Subject: Robot arm for our hire fleet

We hire out handling cells to factories that need a robot for a few months. We want our own six-axis industrial robot arm, floor-mounted, and expect to take 1,000 a year. It should be a middle-priced product: hirers compare day rates, but downtime costs us more than the purchase.

It must handle 20 kg at the tool flange, gripper included, and reach at least 1,700 mm from the column's axis to the wrist centre. We need 280° of swing about the column, and a quarter turn at full reach and load in under 2 s. Repeatability should be ±0.1 mm. A snagged load may pull down on the flange with 400 N, and that must do no harm. If power fails, nothing may drop.

Our units get rough treatment. Hirers' programs run axes past their travel. When that happens we want to change a cheap part, not a main one. Sites have metal dust and some coolant splash. Arms stand unplugged in store for up to a year and must still know their position afterwards. If they lose it, a fitter with hand tools should restore it on site.

The arm must fit what we own:
- Steel floor plates with eight M20 threads, four on a 462 mm square and four on a 432 x 344 mm rectangle. The long side of the rectangle runs front to back.
- Grippers to ISO 9409-1-50-4-M6.
- Control cabinets with 220 V three-phase servo drives. Cables must unplug at the foot of the arm.
- A workshop hoist, which limits the arm to 280 kg.

Hirers bring their own air hoses and valves, so please give them places to fasten these along the arm.

The designer's answer:

## What the shoulder has to carry

The shoulder (J2) sets the size of everything below it. I take an upper arm of 650 mm and a forearm of 970 mm, whose axis lies 120 mm above the elbow. The wrist centre then reaches 170 + 650 + √(970² + 120²) = 1,797 mm from the column. The flange is 120 mm further on, so its lever about J2 is 1,747 mm.

- Load: 20 x 9.81 x 1.747 = 343 N m. With the arm's own weight I estimate 1,053 N m.
- Snagged load: 400 x 1.747 = 699 N m, or about 1,410 N m with the arm.
- Quarter turn: 90° at 110°/s plus a 0.7 s ramp takes 1.52 s.

## Where the motors go

| Choice | Taken | Alternative | Why it loses |
|---|---|---|---|
| Elbow drive | At the elbow | On the turret, with a parallel rod | Saves 15.9 kg x 9.81 x 0.65 = 101 N m at J2, but adds a rod, a crank and their bearings for a crash to bend |
| Column drive | Hollow reducer, motor beside it | Motor on the axis | Closes the bore. Cables wrapped outside at 200 mm radius would pay out 1.1 m over 310° |
| Wrist motors | In the fork, with belts | Behind the elbow, with nested shafts | Saves 3.2 kg x 9.81 x 0.79 = 25 N m at J2, but fills the 46 mm bore of J4 that the wrist cables need |
| Large reducers | Cycloidal | Planetary, 3 arcmin of play | 3 arcmin is 1.5 mm at the flange |

## Six drives against their loads

| Axis | Motor, total ratio | Rated / peak, N m | Speed, °/s | Demand |
|---|---|---|---|---|
| J1 | 2 kW, 157 | 750 / 2,200 | 110 | about 580 N m in the ramp |
| J2 | 3 kW, 121 | 1,078 / 2,695 | 140 | 1,053 held, about 1,820 in the ramp |
| J3 | 1.5 kW, 121 | 600 / 1,500 | 134 | about 875 in the ramp; 439 from the 400 N, besides the forearm's weight |
| J4 | 750 W, 73 | 65 / 190 | 273 | 24 with the load bent sideways |
| J5 | 400 W, 100 | 70 / 210 | 240 | 24 from the load, 48 from the 400 N |
| J6 | 400 W, 50 | 25 / 56 | 375 | carries 20 kg up to 127 mm off its axis |

The ramp is 0.7 s because of the reducers' bearings, not the motors. At full reach I estimate a tilting moment of 2,200 N m on J1's bearings, which allow 2,450, and 620 N m on J4's, which allow 850.

Every motor has a spring brake. J2's holds 16 x 121 = 1,936 N m before losses, more than the snagged load asks.

J1's spur pair has 0.16 mm of play at the teeth. That is 0.16 / 81 / 36.75 x 1,797 = 0.10 mm at the wrist centre, so J1 must approach a point from the same side each time to repeat well.

## A wrist that fits between two cheeks

J5's reducer sits against the inside of the left cheek and alone locates the axis. The bearing in the right cheek floats in a through bore, so the two do not fight over width. J6's drive enters on the J5 axis through a mitre pair. Bending J5 therefore turns J6 slightly, and the controller corrects this.

The forearm is a tapered tube with a wall of about 8 mm. At its thin end (89 mm outside, 73 mm inside) the 400 N pull gives 400 x 494 / 37,900 = 5 MPa. Stiffness and casting set the wall, not strength.

## Crashes, and finding zero again

J1 to J3 run onto TPU buffers 1 to 2° past their travel. The buffers are glued on and renewed after a crash. The J1 stop and the forward J2 stop are separate steel pieces. The rear J2 stop and J3's stops are part of the castings, so only their buffers are cheap to change. Before release the crash energy must be set against what those buffers absorb; if it is too much, these stops must become bolted blocks too. The J2 block has a tongue in a milled groove, so the groove's flanks take the blow and not its screws.

J4 to J6 have software limits only. Hard stops there would have to fit round the cable bore and inside the wrist. J4 and J5 must get them all the same before release, as replaceable blocks with buffers, at the cost of some of J4's ±180°. Two things have to be worked out first. The buffers must give enough to spare the strain wave units, because a motor's own inertia counts 73² times at J4 and 100² times at J5. And the blocks need room: J4's must not catch the hirers' hoses, and at J5 the tilt housing passes the fork with only 3 mm to spare. No cable crosses J6, so there a test must show whether an overrun harms more than the hirer's hoses.

Each axis has a pair of 6.35 mm slots across its joint. A fitter puts a setting blade in both and sets the encoder. J5 is set at 90° down. Two cells in the base keep the turn counts: 2 x 2.4 Ah / 0.3 mA = 16,000 h, or 22 months. Each has its own diode, so one holds while the other is changed.

## Materials and processes at 1,000 a year

| Pieces | Material | Process |
|---|---|---|
| Base, turret | ductile iron | sand casting, milled seats |
| Lower arm | aluminium A356 | cored sand casting, milled |
| Elbow housing, forearm tube, fork, tilt housing | aluminium A356 | gravity die casting, machined |
| Wrist and elbow covers | ABS | injection moulding |
| J1 wheel and pinion | 16MnCr5 | turned, teeth cut, hardened |
| Wrist shafts, trunnion, tool flange, cable sleeve | steel C45 | turned |
| J4 hub and pulley, nose, bearing cap, motor adapter | aluminium 6061-T6 | turned or milled |
| Stop blocks, stop dog | steel C45 | milled |
| Plates, lids, brackets | mild steel S235; zero plate stainless 304 | laser, some bent |
| Support spacer | mild steel S235 | turned |
| Battery board | FR4 | etched, components placed |
| Buffers | TPU | sawn from strip |
| Cable tube, cable grip | acetal | turned, milled |

Iron suits the base and turret, which J2 does not have to lift. Beyond J2 every kilogram costs torque, so the links are aluminium. The lower arm is large and hollow and needs a core, which suits sand. The smaller links repay a permanent die at this volume, with sand cores for the tube and the fork. Most cast faces have 1.2° of draft or more, and machined ones about 3 mm of stock.

Spigots centre the links, and at six joints a 6 mm dowel sets the angle. The dowel enters a radial slot, so its distance from the spigot need not be exact.

Motors, reducers, bearings, seals, belts, mitre gears and connectors are bought.

## Cables through a turning column

Two connectors on the base's rear panel take all cables. The harness lies in a slack loop in the pedestal and rises through a 52 mm bore. About 0.9 m of free cable must take ±155°, or 172° per metre. J4 twists the wrist cables harder: ±180° over about 0.8 m, or 225° per metre. Cables rated for that must be found, or J4's travel cut. From the turret a 54 mm conduit loops into the lower arm and on to the elbow. The wrist cables pass through J4 and end in four sockets under the left wrist cover, so a wrist motor can be changed without pulling the harness.

Hoses and valves have threaded places: four M5 on each of two pads on the lower arm, four M6 on the elbow's roof, two M4 on its side and one M6 on the forearm.

## Building and servicing it

The cable sleeve and the J1 reducer go onto the base first, then the turret, the J1 and J2 drives and the lower arm. The elbow is built on the bench with its drives and hung on, then the forearm tube and the bench-built wrist. The harness goes in before the covers close. Both wrist belts are tensioned by sliding their motors in slots. J1 to J3 are greased through nipples on the motor's side, and old grease leaves on the far side.

## Check against the brief

| Target | Verdict |
|---|---|
| 20 kg at the flange | Not shown yet: by estimate J2 has only 25 N m to spare at full stretch with the load's centre at the flange face, and 5 N m with it 100 mm beyond |
| Reach 1,700 mm | Met, 1,797 mm |
| Swing 280° | Met, 310° |
| Quarter turn under 2 s | 1.52 s calculated; to be tested |
| ±0.1 mm | To be tested |
| 400 N on the flange | Within the peak torque and brakes of J2 to J5 by calculation; bearings and castings to be tested |
| Nothing drops | Met at rest, a brake on every axis; stopping from full speed to be tested |
| 280 kg | Met, 230 kg |
| Overrun costs a cheap part | J1 to J3 to be tested; **missed on J4 to J6** |
| Dust and splash | Lip seals, sealed metal covers and drains; the ABS covers still need gaskets, which the model lacks; to be tested |
| One year unplugged | Met by calculation with fresh cells, 22 months |
| Zero restored on site | Blade and slots drawn; 0.01 mm of play at J2's is about 0.1 mm at the wrist centre, so their fit must still be set |
| Floor plate, gripper, plugs | Met: holes on 462 x 462 and 432 x 344 mm, flange PCD 50 |
| 220 V cabinet | Voltage met; the buyer must confirm drives of 10, 13, 8, 4.4, 2.8 and 2.8 A for J1 to J6 that read these encoders |
| Hose and valve fixings | Met |
| Middle price | Not costed |

The weakest point is J2. A 20 kg load centred 100 mm beyond the flange asks 1,053 + 20 x 9.81 x 0.1 = 1,073 N m at full stretch, just under the rating of 1,078. This is what sets the forearm's length. With 100 mm more the arm would reach 1,897 mm, but the same load would ask 1,073 + 20 = 1,093 N m, and the wrist's own weight adds to that. Peak torque and the brake would cover that, but not long holds. A larger reducer and motor would, at the price of a larger and heavier shoulder. The arm's own share of this is an estimate, so its weight must be summed from the model before release, and J2's holding torque must still be measured on the first arm. If either shows a torque above the rating, J2 needs that larger drive or the arm must lose weight. The model doesn't have the hard stops on J4 and J5 yet.

design.py (build123d, millimetres) builds the pieces and their assembly, and ends with product, the parts list, where each made piece names the folder of its shop programs. Its other words: bodies: what moves as one, the first standing still; joins: how the copies of a body hold; joints: a tree, each at 0 in the pose drawn; couples: gears, screws, belts and cables; cables: drawn only; order: each copy with the way it comes from, and how far; show: about six seconds of the product at work; stands: false if it is held, hung or bolted down; mounted: what a wall, door or bench holds; yearly: how many are made in a year; spec: the ratings, loads, sizes and flows of such a product; drives: what moves each axis; tools: tool points with their payload; unit: two parts of one bought reducer or screw. Part 1 of 4:

FILE: design.py
"""Six-axis industrial arm for 20 kg. Each casting is drawn in the frame of its link: x forward, y to the left."""
import math
from functools import cache
from typing import NamedTuple

from build123d import *


X, Y, Z = Vector(1, 0, 0), Vector(0, 1, 0), Vector(0, 0, 1)


def facing(normal, x=0, y=0, z=0):
    """A work plane square to one of the main axes."""
    return Plane((x, y, z), x_dir=Y if normal.X else X, z_dir=normal)


def polar(r, angle):
    return r * math.cos(math.radians(angle)), r * math.sin(math.radians(angle))


def circle_of(pcd, count, start=0):
    return [polar(pcd / 2, start + 360 * k / count) for k in range(count)]


def corners(along, across):
    return [(u * along / 2, v * across / 2) for u, v in ((1, 1), (-1, 1), (-1, -1), (1, -1))]


# ---------------------------------------------------------------- axes and pose
J2_X, J2_Z, ARM_L, J4_Z, J5_X, FLANGE_X = 170, 480, 650, 120, 970, 120
POSE = {"J1": 0, "J2": 11, "J3": -2, "J4": 4, "J5": 9, "J6": 0}  # from an upright arm and a level forearm
RANGE = {"J1": (-155, 155), "J2": (-140, 65), "J3": (-75, 110), "J4": (-180, 180), "J5": (-115, 115), "J6": (-360, 360)}
FLOOR = Pos(0, 0, 21)  # the soles of the feet; the anchor bolts reach so far below them
ARM = FLOOR * Pos(J2_X, 0, J2_Z) * Rot(0, -POSE["J2"], 0)
ELBOW = ARM * Pos(0, 0, ARM_L) * Rot(0, -POSE["J3"], 0)
FORE = ELBOW * Pos(0, 0, J4_Z) * Rot(POSE["J4"], 0, 0)
TILT = FORE * Pos(J5_X, 0, 0) * Rot(0, -POSE["J5"], 0)

# ---------------------------------------------------------------- shop standards
DRAFT, STOCK, LEAD = 1.2, 3, 0.5  # casting draft, machining stock, lead-in chamfer
GATE_W, GATE_H = 44, 14  # pad on which a runner is cut off
FIT, EASY, TIGHT, FLOAT = 0.04, 0.15, 0.01, 0.02  # play of a close and of an easy spigot; interference of a bearing's fixed ring, play of its floating one
CUP_TIGHT = 0.03  # interference of a needle bearing's drawn cup (N6)
LIP_LEAD, O_RING_LEAD = (2, 6), (1.3, 3.5)  # cones that lead a shaft into a lip seal and an O-ring into a bore: rise, length
THICK_SHEET, SHEET, THIN_SHEET, BEND_R, WALL = 4.76, 3.04, 1.9, 5, 3
BUFFER_W, BUFFER_T, BUFFER_R = 26, 24, 2  # polyurethane strip of 95 Shore A, from which the hidden buffers are sawn
SQUEEZE = 0.5  # a cable's grip is so much smaller than the cable
O_RING_CORD, O_RING_GAP, SLEEVE_O_RING, HUB_O_RING = 3, 2.3, 88, 62  # ISO 3601 face seals, squeezed 23%
CASE_O_RING, DRAIN_O_RING = 200, 8
# ISO 4762: pitch, clearance hole, head, key, counterbore
METRIC = {3: (0.5, 3.4, 5.5, 2.5, 6.5), 4: (0.7, 4.5, 7, 3, 8), 5: (0.8, 5.5, 8.5, 4, 10), 6: (1, 6.6, 10, 5, 11),
          8: (1.25, 9, 13, 6, 14.5), 10: (1.5, 11, 16, 8, 18), 12: (1.75, 13.5, 18, 10, 20), 20: (2.5, 22, 30, 17, 34)}
DOWEL_D, DOWEL_L = 6, 16  # ISO 2338
DOWEL_DEPTH, DOWEL_FLOAT = DOWEL_L / 2 + 1, 1  # of a dowel's hole or slot; its room toward each end of the slot

# ---------------------------------------------------------------- base
PLATE, PLATE_CLIP, PLATE_TOP, FOOT, FOOT_H = 518, 30, 31, 124, 16
PEDESTAL_D, PEDESTAL_TOP_D, PEDESTAL_TOP, PEDESTAL_WALL, DECK_UNDER = 298, 290, 180, 7, 160
RIB_ROWS = [(30, 252, 16), (56, 250, 14.6), (120, 188, 11.4), (176, 146, 8.6)]  # height, reach, thickness
POST_X, POST_W, POST_TOP = 184, 24, 178
BOX_X, BOX_W, BOX_TOP, BOX_SILL = -276, 182, 165, 72
PANEL_Z, PANEL, PANEL_MOUTH = 118, (170, 90), (140, 70)
HATCH_X, HATCH, LID = -235, (46, 138), (76, 166)  # battery hatch
POWER_Y, POWER_CUT, SIGNAL_Y, SIGNAL_CUT = 24, (86, 36), -53, 28  # connectors
BOARD, BOARD_T, BOARD_Y, BOARD_PLUG_Y, STANDOFF_L, CELLS_Y = (40, 70), 1.6, 31, 21, 12, -37
BOX_FLOOR, BOX_ROOF, HARNESS_X, HARNESS_BORE = 26, 26, -204, 52
HARNESS_LOOP_R, HARNESS_LOOP_Z = 92, 64
ZERO_PLATE, ZERO_Z = (16, 50), 152
PIN_HOLES, PIN_D = corners(220, 480), 8  # locate the base on its foundation
STOP_R, DOG_PLATE, DOG_POST = 176, (28, 72, 16), (24, 22, 70)
DOG_SPIGOT = (20, 8)  # takes the shear off the dog's screws
J1_STOP, J1_STOP_ANGLE, J1_BUFFER = (-19, 15, 70), RANGE["J1"][1] + 2, (BUFFER_W, BUFFER_T, 48)  # block: back, front, height; buffer: width, thickness, height
J1_DRAIN_R, J1_DRAIN_ANGLE, J1_DRAIN_Z, J1_DRAIN_D, DRAIN_SEAT_D = 71, 60, 167, 6, 14.5  # grease outlet under the reducer


# ---------------------------------------------------------------- bought drives
class Servo(NamedTuple):
    frame: float
    flange_t: float
    pilot: float
    pilot_h: float
    pcd: float
    m: int
    shaft: float
    shaft_l: float
    key: tuple  # DIN 6885: width, height above the shaft, length
    stack: float
    brake: float
    encoder: float


class Cycloid(NamedTuple):
    flange: float
    flange_t: float
    spigot: float
    spigot_l: float
    body: float
    body_top: float
    race: float
    back: float
    out_d: float
    out_z: float
    bore: float
    sun: float


class StrainWave(NamedTuple):
    flange: float
    flange_t: float
    body: float
    depth: float
    out_d: float
    out_z: float
    bore: float
    shaft: float
    in_d: float
    in_z: float


J1_SERVO = Servo(130, 16, 110, 6, 145, 8, 22, 55, (6, 2.5, 24), 120, 50, 35)
J2_SERVO, J3_SERVO = J1_SERVO._replace(stack=160), J1_SERVO._replace(stack=85)
J4_SERVO = Servo(80, 8, 70, 3, 90, 5, 19, 35, (6, 2.5, 25), 72, 33, 28)
WRIST_SERVO = Servo(60, 8, 50, 3, 70, 4, 14, 30, (5, 2, 20), 70, 33, 32)
PLUG_OUT, PLUG_SIDE, PLUG_L = 86, 22, 42  # elbow plugs of the large servos
LOW_PLUG_OUT, LOW_PLUG_L = 24, 16  # the wrist servos' plugs lie within two corners of the frame, and their leads leave along the axis
J1_RV = Cycloid(256, 73, 199, 8, 200, 73, 186, 3, 176, 79, 78, 86)
J2_RV = Cycloid(244, 16, 182, 26, 190, 62, 166, -24, 160, 72, 37, 22)
J3_RV = Cycloid(183, 15, 145, 20, 146, 54, 130, -18, 120, 62, 37, 22)
J4_WAVE = StrainWave(175, 14, 140, 40, 118, 30, 46, 55, 64, 48)
J6_WAVE = StrainWave(95, 8, 74, 25.5, 62, 19, 21, 26, 34, 31.5)
J5_RING, J5_RING_T, J5_FIXED, J5_NOSE, J5_BORE, J5_CUP, J5_L = 142, 16, 112, 86, 82, 100, 36
J5_TOOTH_CIRCLE = 81.3  # size 32
J5_PLUG, J5_BEARINGS, J5_CAP_T = (-27, -13), (-10, 5), 3  # wave generator and input bearings along the axis
CENTRE_GEAR_D = 76  # journal of the J1 reducer's centre gear
RATIO = {"J1": 36.75, "J2": 121, "J3": 121, "J4": 50, "J5": 100, "J6": 50}
SLEEVE_SEAL, PINION_SEAL, INPUT_SEAL, FLANGE_SEAL = (60, 80, 8), (45, 62, 8), (35, 52, 7), (70, 90, 10)  # DIN 3760
INPUT_LEAD = (1.5, 3)  # DIN 3760: the cone that leads the input gears of J2 and J3 in against their seals' lips
SHAFT_SEAL, SHAFT_LEAD = (16, 24, 5), (1, 3)  # keeps the wrist's grease off the belts; the cone that opens its lip
SUPPORT_BEARING, SHAFT_BEARING, PULLEY_BEARING = (60, 78, 10), (17, 30, 7), (12, 28, 8)  # 6812; 6903 at the gear of each wrist shaft, 6001 at its pulley
SPACER = (12, 18, 2)  # DIN 988, between that bearing and the pulley
SUPPORT_SHOULDER, SUPPORT_PLAY = 64, 0.2  # on each side of the 6812's inner ring; the play lets the trunnion seat first
WHEEL_BEARING, PINION_BEARING = (70, 90, 10), (45, 52, 20)  # 6814 at each end of the J1 centre gear; the needles of an HK4520 run on the hardened pinion
MODULE, PINION_TEETH, WHEEL_TEETH, BACKLASH = 2, 19, 81, 0.08  # J1 spur pair
BEVEL_MODULE, BEVEL_TEETH, BEVEL_FACE, BEVEL_BACK, BEVEL_FRONT, BEVEL_BORE = 1.5, 24, 7, 33, 14, 10
BELT_PITCH, BELT_W, BELT_BACK, BELT_LAND, PULLEY_TEETH, J4_TEETH = 5, 15, 1.2, 0.57, 30, 44  # HTD 5M
GROOVE_W, GROOVE_DEPTH, PULLEY_GAP, BELT_MID = 3.3, 2.16, 4, 22
GROOVE_TIP_R, GROOVE_TIP_OVER = 0.48, 0.02  # ISO 13050 H5M; the radii run out just above the turned rim
PULLEY_HUB, J4_PULLEY_HUB, PULLEY_L, PULLEY_TEETH_Z, STUB_D = 33, 38, 28, 9.5, 12
CONDUIT_D, GLAND_HOLE, GLAND_L, GLAND_THREAD, CABLE_GLAND_THREAD = 54, 50.5, 26, 22, 14
# Power and signal cable of one motor, then of the other: diameter, and place in what grips it
TURRET_LEADS = [(9, (-9, -9)), (6, (-9, 9)), (10, (9, -9)), (6, (9, 9))]  # J1, J2
WRIST_LEADS = [(6, -24), (5, 24), (6, -8), (5, 8)]  # J5, J6

# ---------------------------------------------------------------- turret
DISC_D, DISC_Z, DISC_TOP, LAND_Z, LAND_Y, LAND_END, LAND_CUTTER = 280, 255, 301, 296, 70, 29, 19.05
BEAK_X, BEAK_W = 190, 80
J1_MOTOR_X, J1_MOTOR_Z = -MODULE * (PINION_TEETH + WHEEL_TEETH) / 2, 391
TOWER_D, TOWER_TOP, TOWER_BORE, TOWER_PILOT = 104, 350, 48, 60
TOWER_FLOOR, COLLAR_D, COLLAR_TOP = 262, 108, 308  # the pinion's pocket ends above the O-ring; the collar holds the sleeve seal
GEAR_ROOM, GEAR_ROOM_TOP, WHEEL_Z, SLEEVE_WAY = 176, 284, 266, 66
RING_D, RING_Y, RING_BACK, RING_FLOOR, MOTOR_PAD_D = 262, 4, 80, 58, 178
WEB_BACK, WEB_TOE, CRADLE_W, CRADLE_TOP = 42, 118, 76, 342
WEB_RECESS, WEB_T = [(58, 310), (122, 310), (204, 366), (134, 380), (58, 430)], 36  # thins the web where it meets disc and buttress
HORN, HORN_W, HORN_EYE = [(124, 590), (186, 590), (168, 686), (140, 686)], 56, (154, 660, 16)
J2_STOP, J2_STOP_AT = (24, 72, 48), (303, -8, 446)  # block: size, and the middle of its seat
J2_TONGUE, J2_TONGUE_AT = (54, 36, 18), (41, 6)  # on the block's back; it lies in a groove in the ring, whose flanks take the blow
J2_CORBEL_W = 48  # carries the groove's lower flank out to the block
J2_BUFFER = (24, 12, 64)  # width, thickness, length
BRACKET_X, BRACKET_Y, BRACKET_W, BRACKET_FOOT, GLAND_Z = -10, -101, 76, 30.5, 355

# ---------------------------------------------------------------- lower arm
ARM_R, ARM_TOP_R, ARM_WAIST_R, ARM_EDGE, ARM_WALL, ARM_PARTING = 134, 97, 3200, 11, 10, -90
ARM_OUTER = [(-104, -150), (-145, 0), (-175, 125), (-203, 280), (-221, 450), (-222, 550), (-209, 650), (-176, 760)]  # y, z
ARM_INNER = [(-44, -150), (-70, 0), (-94, 130), (-118, 280), (-133, 450), (-137, 600), (-137, 760)]
HUB_D, HUB_Y, POCKET_D, POCKET_Y = 260, -14, 236, -88
TOP_HUB_D, TOP_HUB_Y, TOP_POCKET_D, TOP_POCKET_Y = 186, -104, 164, -150
POCKET_RIBS = [(0, POCKET_Y, 82, 125, (0, 180, 240, 300)), (ARM_L, TOP_POCKET_Y, 60, 88, range(-10, 200, 40))]  # z, floor, from and to radius, angles
HUB_CENTRE_D = 40  # left as cast round each grease nipple
CLEATS, CLEAT = [(-200, 186), (-235, 501)], (58, 50)  # pads for a tool's hoses: y of the face, z
SADDLES, SADDLE_SPAN, SADDLE_W, SADDLE_T = [(-164, 140), (-209.5, 546)], 72, 16, 4
# The hub's lug has a buffer on each flank. One lands flat on the J2 stop's pad, the other on the turret's buttress
ARM_LUG_ANGLE, ARM_LUG_SPREAD, ARM_LUG_R, ARM_LUG_Y, LUG_FILLET = 1 - RANGE["J2"][0], 32, 168, -3, 4
LUG_BUFFER, LUG_BUFFER_R = (BUFFER_W, BUFFER_T, 72), (146, 151)
ARM_LUG_FRONT = J2_STOP_AT[2] + J2_STOP[2] / 2 + J2_BUFFER[1] + BUFFER_T - J2_Z
REAR_STOP_ANGLE = ARM_LUG_ANGLE + ARM_LUG_SPREAD + RANGE["J2"][1] + 1
HUB_ROOT = 8  # the shoulder hub runs on past the parting, into the arm's inner wall

# ---------------------------------------------------------------- elbow
ELBOW_R, ELBOW_FRONT, ELBOW_BACK, ELBOW_TOP, ELBOW_CHIN = 111, 216, -20, 234, 26
ELBOW_RIM, ELBOW_SIDE, ELBOW_BOSS, ELBOW_WALL = 95, -88, -102, 9
J3_SEAT, J3_MOTOR_Y, ELBOW_FRONT_WALL = -72, -26, 20
ELBOW_GLAND, ELBOW_GLAND_Y = (38, 180), -92
J3_LUG, J3_LUG_AT, J3_LUG_Y = (32, 44), (116, 16), -132
J3_BUFFER, J3_BUFFER_R, J3_STOP_Y = (BUFFER_W, BUFFER_T, 30), 115, TOP_HUB_Y - 3  # on the lower arm's two stops
J4_COLLAR, VALVE_PAD_W, VALVE_PAD_TOP = 5, 24, 246
J4_PAD, J4_PAD_X, J4_PAD_Y = (22, 52), ELBOW_FRONT - 17, -100
BROW_TOP, BROW_Y = 248, -60  # the front wall stands above the roof, and slopes down from here to the right side
ELBOW_BACK_WALL, WINDOW_DEPTH, COVER_INSET = 12, 18, 2
WINDOW_AT, WINDOW, BACK_COVER = (-4, 178), (112, 50), (144, 76)
COVER_SCREWS = [(-9, 217), (91, 235), (201, 214), (203, 110), (155, -3), (90, -54), (0, -99), (-99, 0), (-28, 101)]
DOME, DOME_H, DOME_ROOT_R = [((0, 0), 84), ((82, 10), 54)], 56, WALL / 2
COVER_HOLE = 4.8  # ISO 273 coarse for M4: room for the shrinkage of the elbow cover
J4_CENTRES, J4_ANGLE, LEDGE_Y, J4_BRACKET_W = 66.57, 57, 84, 66  # the centres suit a belt 320 long

# ---------------------------------------------------------------- forearm and wrist
BAND_D, TUBE_X, FORK_X, ROOT_PILOT, FORK_PILOT = 186, 284, 638, 112, 76
TUBE_ROWS = [(184, 276), (184, 338), (176, 350), (148, 364), (138, 382), (89, 596), (96, 608), (118, 620), (118, 646)]  # diameter, x
TUBE_BORE = [(106, 270), (106, 300), (122, 345), (122, 385), (74, 590), (68, 615), (68, 650)]
TUBE_SCREW_ANGLES = [30, 60, 120, 150, 210, 240, 300, 330]
SCALLOPS = [(329, 392, 70, 19), (590, 624, 46.5, 16)]  # pockets for the screw heads: from x, to x, floor radius, width
EYE_X, EYE_D, EYE_TOP = 486, 20, 72
NECK_ROWS = [(118, 624), (118, 688), (104, 700), (104, 750)]
NECK_BORE = [(62, 620), (62, 660), (86, 690), (86, 750)]
J6_MOTOR_X, J5_MOTOR_X = 760, 825
CHEEK = [((J6_MOTOR_X, 0), 59), ((J5_X, 0), 71)]
CROTCH_X, CHEEK_IN, TRAY_Y, CHEEK_OUT, TRAY_WALL = 815, 84, 95, 116, 11
MOTOR_WINDOW, MOTOR_PLATE = (134, 65), (62, 90)
# The harness ends in four sockets under the left cover, and is clamped just behind them
SOCKETS_X, SOCKET, SOCKET_BACK, SOCKET_MOUTH, SOCKET_DEPTH, PLUG_TOP = 748, (10, 12), -14, 6, 10, 12
GRIP, GRIP_Y = (16, 60, 10), 68  # each half: thickness, length, width along the cables
COVER_ROWS = [(10, 0), (12, 7), (17, 10), (24, 20), (28, 22)]  # wrist cover: inset from the rim, height
BARREL_D, BARREL_BORE, BARREL_BACK, NOSE_D, NOSE_X, NOSE_PILOT, J6_SEAT = 104, 68, -72, 120, 60, 96, 84
TILT_DISC_D, TILT_DISC_T, TRUNNION_D, TRUNNION_Y, TRUNNION_END = 144, 10, 40, -78, -36
TILT_DISC_Y, TILT_NECK_D, NOSE_EDGE = CHEEK_IN - J5_RING_T, J5_CUP + 12, 3

# ---------------------------------------------------------------- seats: +z looks toward the output (J5: toward the input), or out along a motor's shaft
J1_AT, J1_MOTOR_AT = facing(-Z, z=DISC_Z), facing(-Z, J1_MOTOR_X, 0, J1_MOTOR_Z)
J2_AT, J2_MOTOR_AT = facing(-Y, J2_X, RING_Y, J2_Z), Plane((J2_X, RING_BACK, J2_Z), x_dir=-X, z_dir=-Y)
J3_AT, J3_MOTOR_AT = facing(-Y, y=J3_SEAT), facing(-Y, y=J3_MOTOR_Y)
J4_AT, J5_AT, J6_AT = facing(X, ELBOW_FRONT, 0, J4_Z), facing(Y, J5_X, CHEEK_IN), facing(X, J6_SEAT)
J4_IN_X, J4_OUT_X = ELBOW_FRONT - J4_WAVE.in_z, ELBOW_FRONT + J4_WAVE.out_z
J4_PULLEY_L, J4_PULLEY_FACE = 19, 15.5
J4_MOTOR_Y, J4_MOTOR_UP = polar(J4_CENTRES, J4_ANGLE)
J4_MOTOR_X = J4_IN_X - J4_PULLEY_L + BELT_W / 2 - BELT_MID
J4_MOTOR_AT = Plane((J4_MOTOR_X, J4_MOTOR_Y, J4_Z + J4_MOTOR_UP), x_dir=-Y, z_dir=X)
J5_MOTOR_AT = Plane((J5_MOTOR_X, TRAY_Y, 0), x_dir=-X, z_dir=Y)
J6_MOTOR_AT = facing(-Y, J6_MOTOR_X, -TRAY_Y)
CROSS_AT, SOCKETS_AT = facing(-Y), facing(Y, SOCKETS_X, TRAY_Y + SHEET)
CABLE_GLAND_AT = facing(Y, BRACKET_X, -BRACKET_Y, GLAND_Z)
J1_OUT_Z, J2_OUT_Y, J3_OUT_Y = DISC_Z - J1_RV.out_z, RING_Y - J2_RV.out_z, J3_SEAT - J3_RV.out_z
J6_IN_X, J6_OUT_X = J6_SEAT - J6_WAVE.in_z, J6_SEAT + J6_WAVE.out_z


# ---------------------------------------------------------------- turned pieces
class Turned(NamedTuple):
    """Steps (diameter, where it ends) along z from start, outside and inside. taper: the diameter that ends in a cone, its rise and length."""
    start: float
    outside: list
    inside: list = []
    taper: tuple = ()


PINION_Z, PINION_FACE, PINION_NECK, PINION_L, PINION_RECESS, WHEEL_FACE = 265, 20, 40, 119, 9, 16
PINION_BEARING_Z, PULLEY_END = PINION_Z + PINION_NECK + 4, TRAY_Y + PULLEY_GAP + PULLEY_L
PINION_SEAT, PILOT_DEPTH = J1_MOTOR_Z - J1_SERVO.shaft_l - PINION_Z, TOWER_TOP - PINION_BEARING_Z - PINION_BEARING[2]
HUB_L, NOSE_L, FLANGE_T = TUBE_X - J4_OUT_X, FLANGE_X - 2 - NOSE_X, FLANGE_X - J6_OUT_X
HUB_BORE, HUB_WEB, CABLE_FLANGE_T = 42, 14, 4
BEARING_Y = CHEEK_IN + 2
TRUNNION_TOP = BEARING_Y + SUPPORT_BEARING[2] + 2
OUTER_BEARING_Y = TRAY_Y + PULLEY_GAP - SPACER[2] - PULLEY_BEARING[2]
SLEEVE_FLANGE, SLEEVE_L = SLEEVE_O_RING + 8, COLLAR_TOP + 1 - J1_OUT_Z
# A wrist shaft's inner rings are tight (k5); its outer rings slide in (G7), against shoulders that leave END_PLAY
SHAFT_SEAT, PULLEY_SEAT, END_PLAY = SHAFT_BEARING[1] + FLOAT, PULLEY_BEARING[1] + FLOAT, 0.1
SLEEVE = Turned(-5, [(SLEEVE_FLANGE - EASY, -O_RING_GAP), (SLEEVE_O_RING, -0.2), (SLEEVE_SEAL[0], SLEEVE_L)], [(HARNESS_BORE, SLEEVE_L)],
                (SLEEVE_SEAL[0], *LIP_LEAD))
WHEEL = Turned(0, [(MODULE * (WHEEL_TEETH + 2), WHEEL_FACE)], [(CENTRE_GEAR_D, 8), (130, WHEEL_FACE)])
PINION = Turned(0, [(MODULE * (PINION_TEETH + 2), PINION_FACE), (32, PINION_NECK), (PINION_BEARING[0] - FLOAT, PINION_L)],
                [(14.5, PINION_RECESS), (0, PINION_SEAT), (J1_SERVO.shaft, PINION_L)])
J4_HUB = Turned(2 - J4_WAVE.out_z, [(BAND_D, HUB_L), (ROOT_PILOT - EASY, HUB_L + 5)],
                [(J4_WAVE.flange + 3, -8), (J4_WAVE.body + 4, -2.5), (J4_WAVE.out_d, 0), (58, 3), (HUB_BORE, HUB_WEB), (102, HUB_L + 5)])
CABLE_TUBE = Turned(-104, [(40, 3), (HUB_BORE - EASY, HUB_WEB), (68, HUB_WEB + CABLE_FLANGE_T)], [(33, HUB_WEB + CABLE_FLANGE_T)])  # its flange is screwed to the hub
J4_PULLEY = Turned(0, [(J4_TEETH * BELT_PITCH / math.pi - 2 * BELT_LAND, J4_PULLEY_FACE), (76, J4_PULLEY_L + 3)],
                   [(J4_WAVE.bore, J4_PULLEY_L), (J4_WAVE.in_d, J4_PULLEY_L + 3)])
SEAL_DEPTH, SHAFT_WAY, SHAFT_COLLAR = SHAFT_BEARING[2] + 1 + SHAFT_SEAL[2], 21, 20


def wrist_shaft(hub, bearings, end):
    """It steps down from its collar to the pulley, so that each ring is tight on its own seat only and nothing but the track touches the lip."""
    return Turned(hub[0] + 0.2, [(BEVEL_BORE - 0.02, hub[1]), (SHAFT_COLLAR, bearings[0]), (SHAFT_BEARING[0] + TIGHT, bearings[0] + SHAFT_BEARING[2]), (SHAFT_SEAL[0], bearings[1]),
                                 (PULLEY_BEARING[0] + TIGHT, bearings[1] + PULLEY_BEARING[2]), (STUB_D - 0.02, end - 0.2)], taper=(SHAFT_SEAL[0], *SHAFT_LEAD))


def wrist_seats(bearings, end):
    return [(SHAFT_SEAT, bearings[0] + SHAFT_BEARING[2]), (SHAFT_SEAL[1], bearings[0] + SEAL_DEPTH), (SHAFT_WAY, bearings[1] - END_PLAY), (PULLEY_SEAT, end)]


CROSS_BEARINGS = (-TRUNNION_END, OUTER_BEARING_Y)
TRUNNION = Turned(-TRUNNION_END, [(TRUNNION_D - FIT, -TRUNNION_Y), (SUPPORT_BEARING[0] + TIGHT, TRUNNION_TOP - 2), (SUPPORT_SHOULDER, TRUNNION_TOP)],
                  wrist_seats(CROSS_BEARINGS, TRUNNION_TOP))
SUPPORT_SPACER_L = BEARING_Y + TRUNNION_Y - SUPPORT_PLAY
SUPPORT_SPACER = Turned(0, [(SUPPORT_SHOULDER, SUPPORT_SPACER_L)], [(SUPPORT_BEARING[0] + EASY, SUPPORT_SPACER_L)])  # keeps the 6812 from creeping toward the tilt housing
CROSS_SHAFT = wrist_shaft((BEVEL_FRONT, BEVEL_BACK), CROSS_BEARINGS, PULLEY_END)
BEVEL_SHAFT = Turned(BEVEL_FRONT + 0.2, [(BEVEL_BORE - 0.02, BEVEL_BACK), (18, J6_IN_X - 5), (39, J6_IN_X + 2.5)],
                     [(0, J6_IN_X), (J6_WAVE.in_d, J6_IN_X + 2.5)])
CHEEK_T = TRAY_Y - CHEEK_IN
J5_CAP = Turned(J5_BEARINGS[0], [(42, -1), (J5_BORE - FIT, CHEEK_T), (J5_FIXED, CHEEK_T + J5_CAP_T)], wrist_seats(J5_BEARINGS, CHEEK_T + J5_CAP_T))
J5_SHAFT = wrist_shaft(J5_PLUG, J5_BEARINGS, PULLEY_END - CHEEK_IN)
NOSE = Turned(0, [(NOSE_D, NOSE_L)], [(NOSE_PILOT, 40), (FLANGE_SEAL[1], 53), (72, NOSE_L)], (NOSE_D, NOSE_EDGE, NOSE_EDGE))
TOOL_FLANGE = Turned(-2.5, [(FLANGE_SEAL[0], FLANGE_T - 5), (63, FLANGE_T)],
                     [(J6_WAVE.out_d, 0), (29, 3), (0, FLANGE_T - 7), (31.5, FLANGE_T)], (FLANGE_SEAL[0], *LIP_LEAD))  # ISO 9409-1-50-4-M6
HUB_KEY, PULLEY_KEY = (3, 1.8, 8), (4, 2.5, 14)  # DIN 6885: width, depth in the shaft, length
BEVEL_KEY_Z, PLUG_KEY_Z, PULLEY_KEY_Z = BEVEL_BACK - 5, J5_PLUG[1] - 5, TRAY_Y + 13
PINION_KEYWAY = (6, 13.8, 32)  # DIN 6885: width, reach from the axis, length
PINION_RELIEF = (29, 4)  # the keyway's cutter runs out into it: diameter, width


# ---------------------------------------------------------------- screwed joints
# Screws are grade 12.9 and go in with threadlocker, at half torque where a head bears on bare aluminium or the thread is in sheet.
# Those that clamp plastic or go into brass take 0.4 N m, and a threadlocker made for plastics.
# Metal covers, caps, the trunnion and the motor adapter go on with flange sealant
class Bolts(NamedTuple):
    """A row of screws. The thread begins on face, in the link's frame; the heads, or their washers, bear grip above it."""
    body: str
    link: Location
    face: Plane
    spots: list
    m: int
    length: float
    grip: float
    norm: str = "ISO4762"
    washer: float = 0

    @property
    def size(self):
        return f"{self.norm} M{self.m}x{self.length}"

    @property
    def depth(self):
        return self.length - self.grip - self.washer + 1.5 * METRIC[self.m][0]

    @property
    def seat(self):
        return self.face.offset(self.grip)

    def on(self, face):
        """The same row, seen in the frame of a piece."""
        return self._replace(face=face)


def mirrored(*spots):
    return [p for x, y in spots for p in corners(2 * x, 2 * y)]


def motor_bolts(body, link, seat, servo, length):
    face = Plane(seat.origin, x_dir=seat.x_dir, z_dir=-seat.z_dir)
    return Bolts(body, link, face, circle_of(servo.pcd, 4, 45), servo.m, length, servo.flange_t)


def cheek_spots(inset):
    (back, small), (front, large) = CHEEK
    return [(c[0] + polar(r - inset, a)[0], polar(r - inset, a)[1]) for c, r, angles in ((front, large, (-90, 0, 90)), (back, small, (90, 180, 270))) for a in angles]


BUTTON = "ISO7380"
END_WASHER, PULLEY_WASHER, J2_WASHER, J3_WASHER = (4.3, 12, 1), (5.5, 18, 2), (13, 24, 2.5), (10.5, 20, 2)  # bore, outside, thickness
PLATE_WASHER, LEDGE_WASHER = (4.3, 9, 0.8), (5.3, 10, 1)  # ISO 7089; they bridge the slots by which the belts are tensioned
TUBE_WASHER = (4.3, 9, 0.5)  # DIN 137 wave washer, drawn pressed flat; it keeps the cable tube clamped as the acetal creeps
ANCHORS = Bolts("base", FLOOR, facing(Z), mirrored((231, 231), (216, 172)), 20, 50, PLATE_TOP - 2)  # into a steel floor plate
JACKS = Bolts("base", FLOOR, facing(Z, z=PLATE_TOP), mirrored((224, 201)), 12, 40, 9)
J1_CARRIER = Bolts("base", FLOOR, facing(-Z, z=J1_OUT_Z), circle_of(142, 9), 12, 35, J1_OUT_Z - DECK_UNDER)
PANEL_BOLTS = Bolts("base", FLOOR, facing(-X, BOX_X, 0, PANEL_Z), corners(157, 66), 5, 12, THICK_SHEET, BUTTON)
POWER_BOLTS = Bolts("base", FLOOR, facing(-X, BOX_X - THICK_SHEET, POWER_Y, PANEL_Z), corners(103, 32), 4, 8, 4)  # housing size 16 B
SIGNAL_BOLTS = Bolts("base", FLOOR, facing(-X, BOX_X - THICK_SHEET, SIGNAL_Y, PANEL_Z), corners(30, 30), 3, 6, 3)
LID_BOLTS = Bolts("base", FLOOR, facing(Z, HATCH_X, 0, BOX_TOP), corners(62, 152), 4, 8, THIN_SHEET, BUTTON)
STANDOFF_BOLTS = Bolts("base", FLOOR, facing(Z, HATCH_X, BOARD_Y, BOX_TOP), corners(31, 61), 3, 6, THIN_SHEET, BUTTON)
BOARD_BOLTS = Bolts("base", FLOOR, facing(-Z, HATCH_X, BOARD_Y, BOX_TOP - STANDOFF_L), STANDOFF_BOLTS.spots, 3, 6, BOARD_T, BUTTON)
CELL_BOLTS = Bolts("base", FLOOR, facing(Z, HATCH_X, CELLS_Y, BOX_TOP), [(0, -15), (0, 15)], 3, 6, THIN_SHEET, BUTTON)
EARTH_BOLT = Bolts("base", FLOOR, Plane((-56, 0, DECK_UNDER), x_dir=-X, z_dir=-Z), [(0, 0)], 5, 8, 1)
HARNESS_BOLTS = Bolts("base", FLOOR, Plane((HARNESS_X, 0, BOX_TOP - BOX_ROOF), x_dir=Y), circle_of(SADDLE_SPAN, 2), 4, 25, 21)  # through the box's roof, under the battery lid
ZERO_BOLTS = Bolts("base", FLOOR, facing(X, POST_X, 0, ZERO_Z), [(0, -16), (0, 6)], 4, 8, THIN_SHEET, BUTTON)
J1_STOP_BOLTS = Bolts("base", FLOOR, facing(Z, -STOP_R, 0, BOX_TOP), [(0, -20), (0, 20)], 12, 60, 40)
WHEEL_BOLTS = Bolts("J1 wheel", FLOOR, facing(Z, z=WHEEL_Z), circle_of(96, 6), 6, 16, 8)
J1_CASE_R, J5_OUTPUT_R = 116.5, 66
J1_CASE = Bolts("turret", FLOOR, facing(Z, z=DISC_Z), [polar(J1_CASE_R, s * a) for s in (1, -1) for a in range(60, 136, 15)], 10, 60, LAND_Z - DISC_Z)
DOG_BOLTS = Bolts("turret", FLOOR, facing(-Z, STOP_R, 0, DISC_Z), [(0, -25), (0, 25)], 10, 25, 6)
ADAPTER_BOLTS = Bolts("turret", FLOOR, facing(Z, J1_MOTOR_X, 0, TOWER_TOP), circle_of(82, 4, 45), 8, 40, 25)
J1_MOTOR = motor_bolts("turret", FLOOR, J1_MOTOR_AT, J1_SERVO, 30)
PINION_BOLT = Bolts("J1 rotor", FLOOR, J1_MOTOR_AT.offset(J1_SERVO.shaft_l), [(0, 0)], 8, 80, PINION_SEAT - PINION_RECESS)
BRACKET_BOLTS = [Bolts("turret", FLOOR, facing(Z, BRACKET_X, s * (BRACKET_Y + 22.5), LAND_Z), [(-24, 0), (24, 0)], 5, 10, THICK_SHEET) for s in (1, -1)]
J2_CASE = Bolts("turret", FLOOR, J2_AT, circle_of(218, 12), 12, 35, J2_RV.flange_t)
J2_MOTOR = motor_bolts("turret", FLOOR, J2_MOTOR_AT, J2_SERVO, 30)
J2_INPUT_BOLT = Bolts("J2 rotor", FLOOR, J2_MOTOR_AT.offset(J2_SERVO.shaft_l), [(0, 0)], 8, 80, 65)
J2_STOP_BOLTS = Bolts("turret", FLOOR, facing(X, *Vector(J2_STOP_AT) + (-J2_TONGUE[2], *J2_TONGUE_AT)), circle_of(24, 2), 12, 30, 14)
J2_CARRIER = Bolts("arm", ARM, facing(-Y, y=J2_OUT_Y), [polar(61, a + s) for a in range(30, 360, 60) for s in (-12, 12)], 12, 40, J2_OUT_Y - POCKET_Y, washer=J2_WASHER[2])
J3_CARRIER = Bolts("arm", ARM, facing(-Y, 0, J3_OUT_Y, ARM_L), circle_of(88, 9, 90), 10, 35, J3_OUT_Y - TOP_POCKET_Y, washer=J3_WASHER[2])
ARM_EARTH_BOLT = EARTH_BOLT._replace(body="arm", link=ARM, face=Plane(J2_CARRIER.seat.location * Rot(0, 0, 120) * Pos(30, 0)))
SADDLE_BOLTS = [Bolts("arm", ARM, facing(-Y, 0, y, z), HARNESS_BOLTS.spots, 4, 12, 8, BUTTON) for y, z in SADDLES]
J3_CASE = Bolts("elbow", ELBOW, J3_AT, circle_of(166, 12, 15), 8, 30, J3_RV.flange_t)
J3_MOTOR = motor_bolts("elbow", ELBOW, J3_MOTOR_AT, J3_SERVO, 30)
J3_INPUT_BOLT = Bolts("J3 rotor", ELBOW, J3_MOTOR_AT.offset(J3_SERVO.shaft_l), [(0, 0)], 8, 40, 25)
J4_CASE = Bolts("elbow", ELBOW, J4_AT, circle_of(158, 12, 15), 6, 25, J4_WAVE.flange_t)
J4_PULLEY_BOLTS = Bolts("J4 input", ELBOW, facing(-X, J4_IN_X, 0, J4_Z), circle_of(55, 6), 4, 25, J4_PULLEY_L)
J4_MOTOR = motor_bolts("elbow", ELBOW, J4_MOTOR_AT, J4_SERVO, 12)
LEDGE_BOLTS = Bolts("elbow", ELBOW, facing(Y, ELBOW_FRONT - 28, LEDGE_Y, J4_Z + J4_MOTOR_UP - 6), [(0, -25), (0, 11)], 5, 16, THICK_SHEET, BUTTON, LEDGE_WASHER[2])
BACK_BOLTS = Bolts("elbow", ELBOW, facing(-X, ELBOW_BACK, *WINDOW_AT), corners(130, 56), 4, 10, SHEET, BUTTON)
ELBOW_COVER_BOLTS = Bolts("elbow", ELBOW, facing(Y, y=ELBOW_RIM), [(x, -z) for x, z in COVER_SCREWS], 4, 10, WALL, BUTTON)
SPARE_BOLTS = Bolts("elbow", ELBOW, facing(Z, 128, 0, VALVE_PAD_TOP - 5), corners(74, 136), 6, 8, 0)  # blank the holes for a valve block
J4_PAD_HOLES = Bolts("elbow", ELBOW, facing(-Y, J4_PAD_X, J4_PAD_Y, J4_Z), circle_of(32, 2, 90), 4, 7, 0)  # for a tool's hose clip
J4_OUTPUT = Bolts("forearm", FORE, facing(X, J4_OUT_X), circle_of(88, 12), 6, 25, HUB_WEB)
CABLE_TUBE_BOLTS = Bolts("forearm", FORE, J4_OUTPUT.seat, circle_of(52, 3), 4, 10, CABLE_FLANGE_T, BUTTON, TUBE_WASHER[2])
ROOT_BOLTS = Bolts("forearm", FORE, facing(X, TUBE_X), [polar(78, a) for a in TUBE_SCREW_ANGLES], 8, 60, SCALLOPS[0][0] - TUBE_X)
FORK_BOLTS = Bolts("forearm", FORE, facing(-X, FORK_X), [polar(52, a) for a in TUBE_SCREW_ANGLES], 6, 25, FORK_X - SCALLOPS[1][1])  # a ball-ended driver reaches them along the taper
J5_CASE = Bolts("forearm", FORE, J5_AT, circle_of(100, 8, 22.5), 6, 25, CHEEK_T + J5_CAP_T)
PLUG_BOLT = Bolts("J5 input", FORE, facing(-Y, J5_X, CHEEK_IN + J5_PLUG[0]), [(0, 0)], 4, 6, 1, BUTTON)
PULLEY_BOLTS = [Bolts(body, link, face, [(0, 0)], 5, 12, PULLEY_WASHER[2], BUTTON)
                for body, link, face in (("J5 input", FORE, facing(Y, J5_X, PULLEY_END)), ("J6 cross shaft", TILT, facing(-Y, y=-PULLEY_END)))]
J5_MOTOR = motor_bolts("forearm", FORE, J5_MOTOR_AT, WRIST_SERVO, 12)  # a ball-ended driver reaches these and J6's past the plugs
J6_MOTOR = motor_bolts("forearm", FORE, J6_MOTOR_AT, WRIST_SERVO, 12)
PLATE_BOLTS = [Bolts("forearm", FORE, facing(Y * s, x, s * TRAY_Y), corners(22, 77), 4, 12, THICK_SHEET, washer=PLATE_WASHER[2]) for s, x in ((1, J5_MOTOR_X), (-1, J6_MOTOR_X))]
SOCKET_BOLTS = Bolts("forearm", FORE, SOCKETS_AT.offset(-SHEET), circle_of(77, 2, 90), 4, 12, SHEET)
GRIP_BOLTS = Bolts("forearm", FORE, Plane((SOCKETS_X + GRIP[0], GRIP_Y, 0), x_dir=Z, z_dir=-X), circle_of(32, 2), 4, 35, 2 * GRIP[0])
WRIST_COVER_BOLTS = [Bolts("forearm", FORE, facing(Y * s, y=s * CHEEK_OUT), cheek_spots(TRAY_WALL / 2), 4, 10, WALL, BUTTON) for s in (1, -1)]
J5_OUTPUT = Bolts("tilt", TILT, facing(-Y, y=TILT_DISC_Y), [polar(J5_OUTPUT_R, s * a) for s in (1, -1) for a in (67.5, 82.5, 97.5, 112.5)], 5, 20, TILT_DISC_T)
TRUNNION_BOLTS = Bolts("tilt", TILT, facing(-Y, y=TRUNNION_Y), circle_of(50, 6, 30), 4, 30, TRUNNION_TOP + TRUNNION_Y)
CAP_BOLTS = Bolts("tilt", TILT, facing(-X, BARREL_BACK), circle_of(86, 4, 45), 4, 10, SHEET, BUTTON)
J6_CASE = Bolts("tilt", TILT, J6_AT, circle_of(84, 12), 3, 16, J6_WAVE.flange_t)
NOSE_BOLTS = Bolts("tilt", TILT, facing(X, NOSE_X), circle_of(108, 4, 45), 4, 50, 42)
BEVEL_SHAFT_BOLTS = Bolts("J6 input", TILT, facing(-X, J6_IN_X), circle_of(27.5, 6), 3, 10, 5)
BEVEL_BOLTS = [Bolts(body, TILT, face, [(0, 0)], 4, 6, 1, BUTTON) for body, face in (("J6 input", facing(-X, BEVEL_FRONT)), ("J6 cross shaft", facing(Y, y=-BEVEL_FRONT)))]
J6_OUTPUT = Bolts("flange", TILT, facing(X, J6_OUT_X), circle_of(46, 8, 22.5), 4, 16, 10)
TOOL_HOLES = Bolts("flange", TILT, facing(Z, z=FLANGE_T), circle_of(50, 4, 45), 6, 8, 0)  # ISO 9409-1-50-4-M6
TOOL_DOWEL = (0, 25)
# The J1 case and the J5 output ring are tapped all round; turret and tilt housing use the holes that a driver reaches
J1_CASE_HOLES, J5_OUTPUT_HOLES = J1_CASE._replace(spots=circle_of(2 * J1_CASE_R, 24)[1:]), J5_OUTPUT._replace(spots=circle_of(2 * J5_OUTPUT_R, 24, 7.5))
# Grease nipples, DIN 71412 A M6, and the depths of their passages. New grease goes in on the motor's side of J1 to J3 and drives the old through the reducer:
# out by the plug in the base, and by the unscrewed nipples in the arm's hubs. The strain wave units of J4 and J5 are packed for life
NIPPLES = [(Bolts(body, link, face, [(0, 0)], 6, 5.5, 0), passage) for body, link, face, passage in (
    ("turret", FLOOR, facing(Z, 22, 62, LAND_Z), 14),
    ("turret", FLOOR, facing(Y, J2_X, RING_BACK, J2_Z + 75), 24),
    ("arm", ARM, J2_CARRIER.seat.offset(STOCK), 22),
    ("arm", ARM, J3_CARRIER.seat.offset(STOCK), 18),
    ("tilt", TILT, facing(-Z, 40, 0, 1 - BARREL_D / 2), 20),
    ("elbow", ELBOW, facing(-X, 4 - ELBOW_R, J3_SEAT + J3_RV.spigot_l + 1), 41))]
NIPPLE_SEAT_D = 16
# Outlet plugs of J1 and of the bevel gears' room, DIN 906 M10 x 1: link, mouth, depth of the passage
OUTLET_M, OUTLET_PITCH, OUTLET_L, OUTLET_DEPTH = 10, 1, 8, 11
J1_DRAIN_AT = facing(Z, *polar(J1_DRAIN_R, J1_DRAIN_ANGLE), J1_OUT_Z)
OUTLETS = [(FLOOR, Plane(Rot(0, 0, J1_DRAIN_ANGLE) * facing(X, PEDESTAL_TOP_D / 2 + 0.5, 0, J1_DRAIN_Z).location), PEDESTAL_TOP_D / 2 - J1_DRAIN_R + J1_DRAIN_D),
           (TILT, facing(Z, -45, 0, BARREL_D / 2), 20)]
# A spigot centres each link and a dowel clocks it. The dowel is pressed into one piece and enters a radial slot in the other,
# so that its distance from the spigot is free: body, link, joint face, spot
DOWELS = [("base", FLOOR, J1_CARRIER.face, (-71, 0)), ("turret", FLOOR, J1_CASE.face, (J1_CASE_R, 0)),
          ("arm", ARM, J2_CARRIER.face, (61, 0)), ("arm", ARM, J3_CARRIER.face, (0, -44)),
          ("forearm", FORE, ROOT_BOLTS.face, (78, 0)), ("forearm", FORE, FORK_BOLTS.face, (52, 0))]


# ---------------------------------------------------------------- zero marks
class Slot(NamedTuple):
    """A slot in a face, in the frame of its piece; it starts outside the metal."""
    face: Plane
    start: tuple
    end: tuple
    depth: float


# Each axis has a slot on both sides of its joint. At zero (J5: at -90) a 1/4 inch setting blade enters both, and the encoder is set
ZERO_W, J2_ZERO_ANGLE, J3_ZERO_ANGLE = 6.35, 125, 210
ZERO_SLOTS = {
    "dog": Slot(facing(Z, z=DOG_POST[2]), (18, 0), (-18, 0), 3),
    "turret": Slot(J2_AT, polar(141, J2_ZERO_ANGLE), polar(123, J2_ZERO_ANGLE), 4),
    "shoulder hub": Slot(facing(Y, y=HUB_Y), polar(138, -J2_ZERO_ANGLE), polar(117, -J2_ZERO_ANGLE), 4),
    "elbow hub": Slot(facing(Y, 0, TOP_HUB_Y, ARM_L), polar(100, -J3_ZERO_ANGLE), polar(73, -J3_ZERO_ANGLE), 4),
    "elbow boss": Slot(facing(-Y, y=ELBOW_BOSS), polar(114, J3_ZERO_ANGLE), polar(87, J3_ZERO_ANGLE), 3),
    "elbow pad": Slot(facing(-Y, ELBOW_FRONT, J4_PAD_Y, J4_Z), (0, 0), (-34, 0), 10),
    "J4 hub": Slot(facing(-Z, z=J4_HUB.start), (-99, 0), (-84, 0), 4),
    "fork": Slot(facing(X, J5_X + CHEEK[1][1]), (76, 0), (91, 0), 5),
    "tilt": Slot(facing(Z, z=TILT_DISC_D / 2), (0, 76), (0, 52), 2),
    "nose": Slot(facing(Z, z=NOSE_L), (0, -31), (0, -48), 2),
    "flange": Slot(facing(Z, z=FLANGE_T), (0, -40), (0, -31), 4)}


# ================================================================ features
CUT, KEEP = Mode.SUBTRACT, Mode.INTERSECT


def outline(points, radius=0):
    face = Face(Wire.make_polygon([(x, y, 0) for x, y in points]))
    if face.normal_at().Z < 0:
        return outline(points[::-1], radius)
    return face.fillet_2d(radius, face.vertices()) if radius else face


def oblong(size, at=(0, 0), radius=0):
    return outline([(at[0] + x, at[1] + y) for x, y in corners(*size[:2])], radius)


def span(x0, x1, y0, y1, radius=0):
    return outline([(x0, y0), (x1, y0), (x1, y1), (x0, y1)], radius)


def disc(d, at=(0, 0)):
    return Face(Wire.make_circle(d / 2, Plane((*at, 0))))


def oval(ends, inset=0):
    """Two circles, (centre, radius) each, and their common tangents."""
    (a, ra), (b, rb) = [(Vector(c), r - inset) for c, r in ends]
    way = (b - a).normalized()
    left, right = [way.rotate(Axis.Z, s * math.degrees(math.acos((ra - rb) / (b - a).length))) for s in (1, -1)]
    return Face(Wire([Edge.make_line(a + right * ra, b + right * rb), Edge.make_three_point_arc(b + right * rb, b + way * rb, b + left * rb),
                      Edge.make_line(b + left * rb, a + left * ra), Edge.make_three_point_arc(a + left * ra, a - way * ra, a + right * ra)]))


def blended(a, b, radius):
    """Two shapes as one, with a fillet wherever their edges cross."""
    face = (a + b).face()
    return face.fillet_2d(radius, [v for v in face.vertices() if max(v.distance_to(shape.outer_wire()) for shape in (a, b)) < 0.01])

def pad(sketch, start, end, on=Plane.XY, mode=Mode.ADD, draft=0):
    """Extrudes a sketch between two heights over a plane; with draft it narrows toward the end."""
    faces = [on.offset(start) * f for f in sketch.faces()]
    if draft:
        way = on.z_dir * (end - start)
        faces = [f if f.normal_at().dot(way) > 0 else -f for f in faces]
    return extrude(faces, abs(end - start), dir=on.z_dir * math.copysign(1, end - start), taper=draft, mode=mode)


def spin(rows, on=Plane.XY, mode=Mode.ADD, closed=False):
    """Revolves rows of (diameter, height) about the plane's normal: solid to the axis, or as a closed section."""
    rows = list(rows) if closed else list(dict.fromkeys([(0, rows[0][1]), *rows, (0, rows[-1][1])]))
    section = Face(Wire.make_polygon([on.from_local_coords((d / 2, 0, h)) for d, h in rows]))
    return revolve(section, Axis(on.origin, on.z_dir), mode=mode)


def ring(inner, outer, start, end, on=Plane.XY, mode=Mode.ADD):
    return spin([(inner, start), (outer, start), (outer, end), (inner, end)], on, mode, closed=True)


def cone(d, start, end, on=Plane.XY, mode=Mode.ADD, edge=0):
    """A cast boss or recess that narrows from start to end by the draft, with a broken edge there."""
    tip = d - 2 * abs(end - start) * math.tan(math.radians(DRAFT + 0.4))
    last = [(tip, end - math.copysign(edge, end - start)), (tip - 2 * edge, end)] if edge else [(tip, end)]
    return spin([(d, start), *last], on, mode)


def bore(face, *steps):
    """A stepped seat, (diameter, depth) from the face inward, with a lead-in at each mouth."""
    rows, top = [], 0
    for d, depth in steps:
        rows += [(d + 2 * LEAD, -top), (d, -top - LEAD), (d, -depth)]
        top = depth
    spin(rows, face, CUT)


def o_ring_lead(face, d):
    rise, length = O_RING_LEAD
    spin([(d + 2 * rise, 0), (d, -length)], face, CUT)


def zero_slot(name):
    slot = ZERO_SLOTS[name]
    pad(oval([(slot.start, ZERO_W / 2), (slot.end, ZERO_W / 2)]), 1, -slot.depth, slot.face, CUT)


def holes(face, spots, d, depth):
    extrude([face * disc(d, p) for p in spots], depth, dir=-face.z_dir, mode=CUT)


def tap_drill(m):
    return round(m - METRIC[m][0] + 0.01, 1)


def tapped(bolts, through=0):
    holes(bolts.face, bolts.spots, bolts.m, through or bolts.depth)
    if not through:
        holes(bolts.face, bolts.spots, tap_drill(bolts.m), bolts.depth + 2 * METRIC[bolts.m][0])


def cleared(bolts, sunk=0):
    """Clearance holes, with a counterbore so deep."""
    holes(bolts.seat, bolts.spots, METRIC[bolts.m][1], bolts.grip)
    if sunk:
        holes(bolts.seat.offset(sunk), bolts.spots, METRIC[bolts.m][4], sunk)


def dowelled(k, face=None):
    holes((face or DOWELS[k][2]).offset(DOWEL_DEPTH), [DOWELS[k][3]], DOWEL_D, 2 * DOWEL_DEPTH)


def dowel_slot(k):
    """The joint face of the piece that slips over a dowel, seen from outside, and the slot in it."""
    _, _, face, (x, y) = DOWELS[k]
    spot = Vector(x, -y)
    ends = [(spot + spot.normalized() * side * DOWEL_FLOAT, (DOWEL_D + FIT) / 2) for side in (-1, 1)]
    return Plane(face.origin, x_dir=face.x_dir, z_dir=-face.z_dir), oval(ends)


def slotted(*which):
    for face, slot in map(dowel_slot, which):
        pad(slot, 0, -DOWEL_DEPTH, face, CUT)


def contour(start, steps, side):
    """(diameter, height) corners of turned steps, outside (1) or inside (-1), with every sharp edge chamfered."""
    rows, free = [], -side * math.inf
    for k, (d, end) in enumerate(steps):
        before, after = steps[k - 1][0] if k else free, steps[k + 1][0] if k + 1 < len(steps) else free
        low, high = [(LEAD if side * (d - other) > 1.2 else side * (d - other) / 2) if d else 0 for other in (before, after)]
        rows += [(d - side * 2 * low, start), (d, start + low)] if low > 0.05 else [(d, start)]
        rows += [(d, end - high), (d - side * 2 * high, end)] if high > 0.05 else [(d, end)]
        start = end
    return list(dict.fromkeys((round(d, 4), round(h, 4)) for d, h in rows))


def outer_contour(piece):
    rows = contour(piece.start, piece.outside, 1)
    if piece.taper:
        d, rise, length = piece.taper
        last, end = max(k for k, row in enumerate(rows) if row[0] == d), dict(piece.outside)[d]
        rows[last:last + 2] = [(d, end - length), (d - 2 * rise, end)]
    return rows


def turned(piece):
    spin(outer_contour(piece))
    hollow = []
    for row in [*contour(piece.start, piece.inside, -1), (0, 0)]:
        if row[0]:
            hollow.append(row)
        elif hollow:
            spin(hollow, mode=CUT)
            hollow = []


def parted(sketch, low, high, on=Plane.XY):
    """A prism that narrows both ways from the parting plane."""
    with BuildPart() as prism:
        pad(sketch, 0, high, on, draft=DRAFT)
        pad(sketch, 0, low, on, draft=DRAFT)
    return prism.part


def skim(face, sketch=None, height=40):
    """Machines away what stands above a face."""
    pad(sketch or oblong((900, 900)), 0, height, face, CUT)


SIDE = Plane.XZ  # sketches of (x, z); heights run toward -y


# ================================================================ castings
# The foundry treats the A356 links to T6 and stress-relieves the iron ones before they are machined
BASE_GATE = PLATE / 2 + 1


@cache
def base_skin():
    with BuildPart() as skin:
        pad(oblong((PLATE, PLATE), radius=PLATE_CLIP), FOOT_H, PLATE_TOP, draft=DRAFT)
        for x, y in corners(PLATE - FOOT, PLATE - FOOT):
            foot = oblong((FOOT, FOOT), (x, y))
            foot = foot.fillet_2d(PLATE_CLIP, [foot.vertices().sort_by_distance((0, 0, 0))[k] for k in (0, -1)])
            pad(foot, FOOT_H, -STOCK, draft=DRAFT)
        spin([(PEDESTAL_D + 12, PLATE_TOP - 1), (PEDESTAL_D, PLATE_TOP + 6), (PEDESTAL_TOP_D, PEDESTAL_TOP + STOCK)])
        pad(span(PLATE / 2 - 5, BASE_GATE + STOCK, -GATE_W / 2, GATE_W / 2), FOOT_H, FOOT_H + GATE_H, draft=DRAFT)
        for angle in range(45, 360, 90):
            loft([Rot(0, 0, angle) * Pos(0, 0, z) * span(120, reach, -t / 2, t / 2) for z, reach, t in RIB_ROWS], ruled=True)
        pad(span(120, POST_X + 5, -POST_W / 2, POST_W / 2), PLATE_TOP - 1, POST_TOP, draft=DRAFT)
        pad(span(BOX_X - 6, -90, -BOX_W / 2, BOX_W / 2, 8), FOOT_H, BOX_TOP + STOCK, draft=DRAFT)
    return skin.part


@cache
def base_room():
    """The hollow of the pedestal, the cable way through the connector box, and the relief under its sill."""
    low, high, roof = PANEL_Z - PANEL_MOUTH[1] / 2, PANEL_Z + PANEL_MOUTH[1] / 2, BOX_TOP - BOX_ROOF
    with BuildPart() as room:
        cone(PEDESTAL_D - 2 * PEDESTAL_WALL, FOOT_H, DECK_UNDER - STOCK, edge=8)
        way = [(-260, low - 4), (-244, 52), (-244, BOX_FLOOR), (-100, BOX_FLOOR), (-100, roof), (-216, roof), (-230, high + 2), (-260, high + 2)]
        pad(outline(way, 6), 11 - BOX_W / 2, BOX_W / 2 - 11, SIDE)
        pad(oblong(PANEL_MOUTH, radius=8), -24, 24, PANEL_BOLTS.face)
        pad(outline([(-300, 0), (-PLATE / 2 - 1, 0), (-PLATE / 2 - 1, 48), (BOX_X, BOX_SILL), (-300, BOX_SILL)]), -BOX_W / 2 - 5, BOX_W / 2 + 5, SIDE)
    return room.part


BOX_TOP_END, DECK_SPOT_D, HATCH_R = 18 - STOP_R, 170, 7
BASE_SEAT = [(J1_RV.out_d, PEDESTAL_TOP - J1_OUT_Z), (SLEEVE_FLANGE, PEDESTAL_TOP - J1_OUT_Z - SLEEVE.start), (HARNESS_BORE, PEDESTAL_TOP - DECK_UNDER)]


def make_base():
    with BuildPart() as base:
        add(base_skin())
        add(base_room(), mode=CUT)
        skim(facing(-Z))
        skim(facing(Z, z=PEDESTAL_TOP))
        skim(PANEL_BOLTS.face)
        skim(facing(X, BASE_GATE))
        skim(facing(Z, z=BOX_TOP), span(-300, BOX_TOP_END, -100, 100))
        skim(ZERO_BOLTS.face, span(-20, 20, -ZERO_PLATE[1] / 2 - 3, 40))
        holes(J1_CARRIER.seat.offset(STOCK), [(0, 0)], DECK_SPOT_D, STOCK)
        bore(facing(Z, z=PEDESTAL_TOP), *BASE_SEAT)
        pad(oblong(HATCH, radius=HATCH_R), 0, -BOX_ROOF - 1, LID_BOLTS.face, CUT)
        holes(JACKS.face, PIN_HOLES, PIN_D, PLATE_TOP)
        cleared(ANCHORS, sunk=PLATE_TOP - ANCHORS.grip)
        cleared(J1_CARRIER)
        cleared(HARNESS_BOLTS, sunk=BOX_ROOF - HARNESS_BOLTS.grip)
        tapped(JACKS, through=PLATE_TOP)
        tapped(J1_STOP_BOLTS, through=BOX_ROOF)
        for bolts in (PANEL_BOLTS, LID_BOLTS, ZERO_BOLTS, EARTH_BOLT):
            tapped(bolts)
        holes(J1_DRAIN_AT, [(0, 0)], DRAIN_SEAT_D, O_RING_GAP)
        holes(J1_DRAIN_AT, [(0, 0)], J1_DRAIN_D, J1_OUT_Z - J1_DRAIN_Z)
        outlet(0)
        slotted(0)
    return base.part


def web_outline():
    """The shoulder ring and the web that carries it, from the side."""
    centre, r, toe = Vector(J2_X, J2_Z), RING_D / 2, Vector(WEB_TOE, LAND_Z - 8)
    touch = centre + (toe - centre).normalized().rotate(Axis.Z, math.degrees(math.acos(r / (toe - centre).length))) * r
    back, heel = centre + Vector(polar(r, 181)), Vector(WEB_BACK, toe.Y)
    return Face(Wire([Edge.make_line(heel, toe), Edge.make_line(toe, touch), Edge.make_three_point_arc(touch, centre + Y * r, back), Edge.make_line(back, heel)]))


def cradle_outline():
    """The buttress under the arm's hub, with the tooth that is the rear stop of J2."""
    top, foot = [Vector(J2_X, J2_Z) + Vector(LUG_BUFFER_R[1] + along, BUFFER_T).rotate(Axis.Z, REAR_STOP_ANGLE) for along in (-15, 20)]
    return outline([(WEB_BACK + 2, LAND_Z - 6), (WEB_TOE, LAND_Z - 6), (WEB_TOE + 68, CRADLE_TOP), (top.X + 20, CRADLE_TOP), (top.X, top.Y), (foot.X, foot.Y), (WEB_BACK + 2, foot.Y)], 4)


def corbel_outline():
    x, top = J2_STOP_AT[0] - 1, J2_STOP_BOLTS.face.origin.Z - J2_TONGUE[1] / 2 + STOCK
    return outline([(x - 36, top), (x, top), (x, top - 22), (x - 52, top - 58)], 3)


def stop_groove():
    """Open toward the arm, and a little longer than the tongue."""
    length, width, _ = J2_TONGUE
    return span(-length / 2 - 14, length / 2 + 3, -width / 2, width / 2, 7)
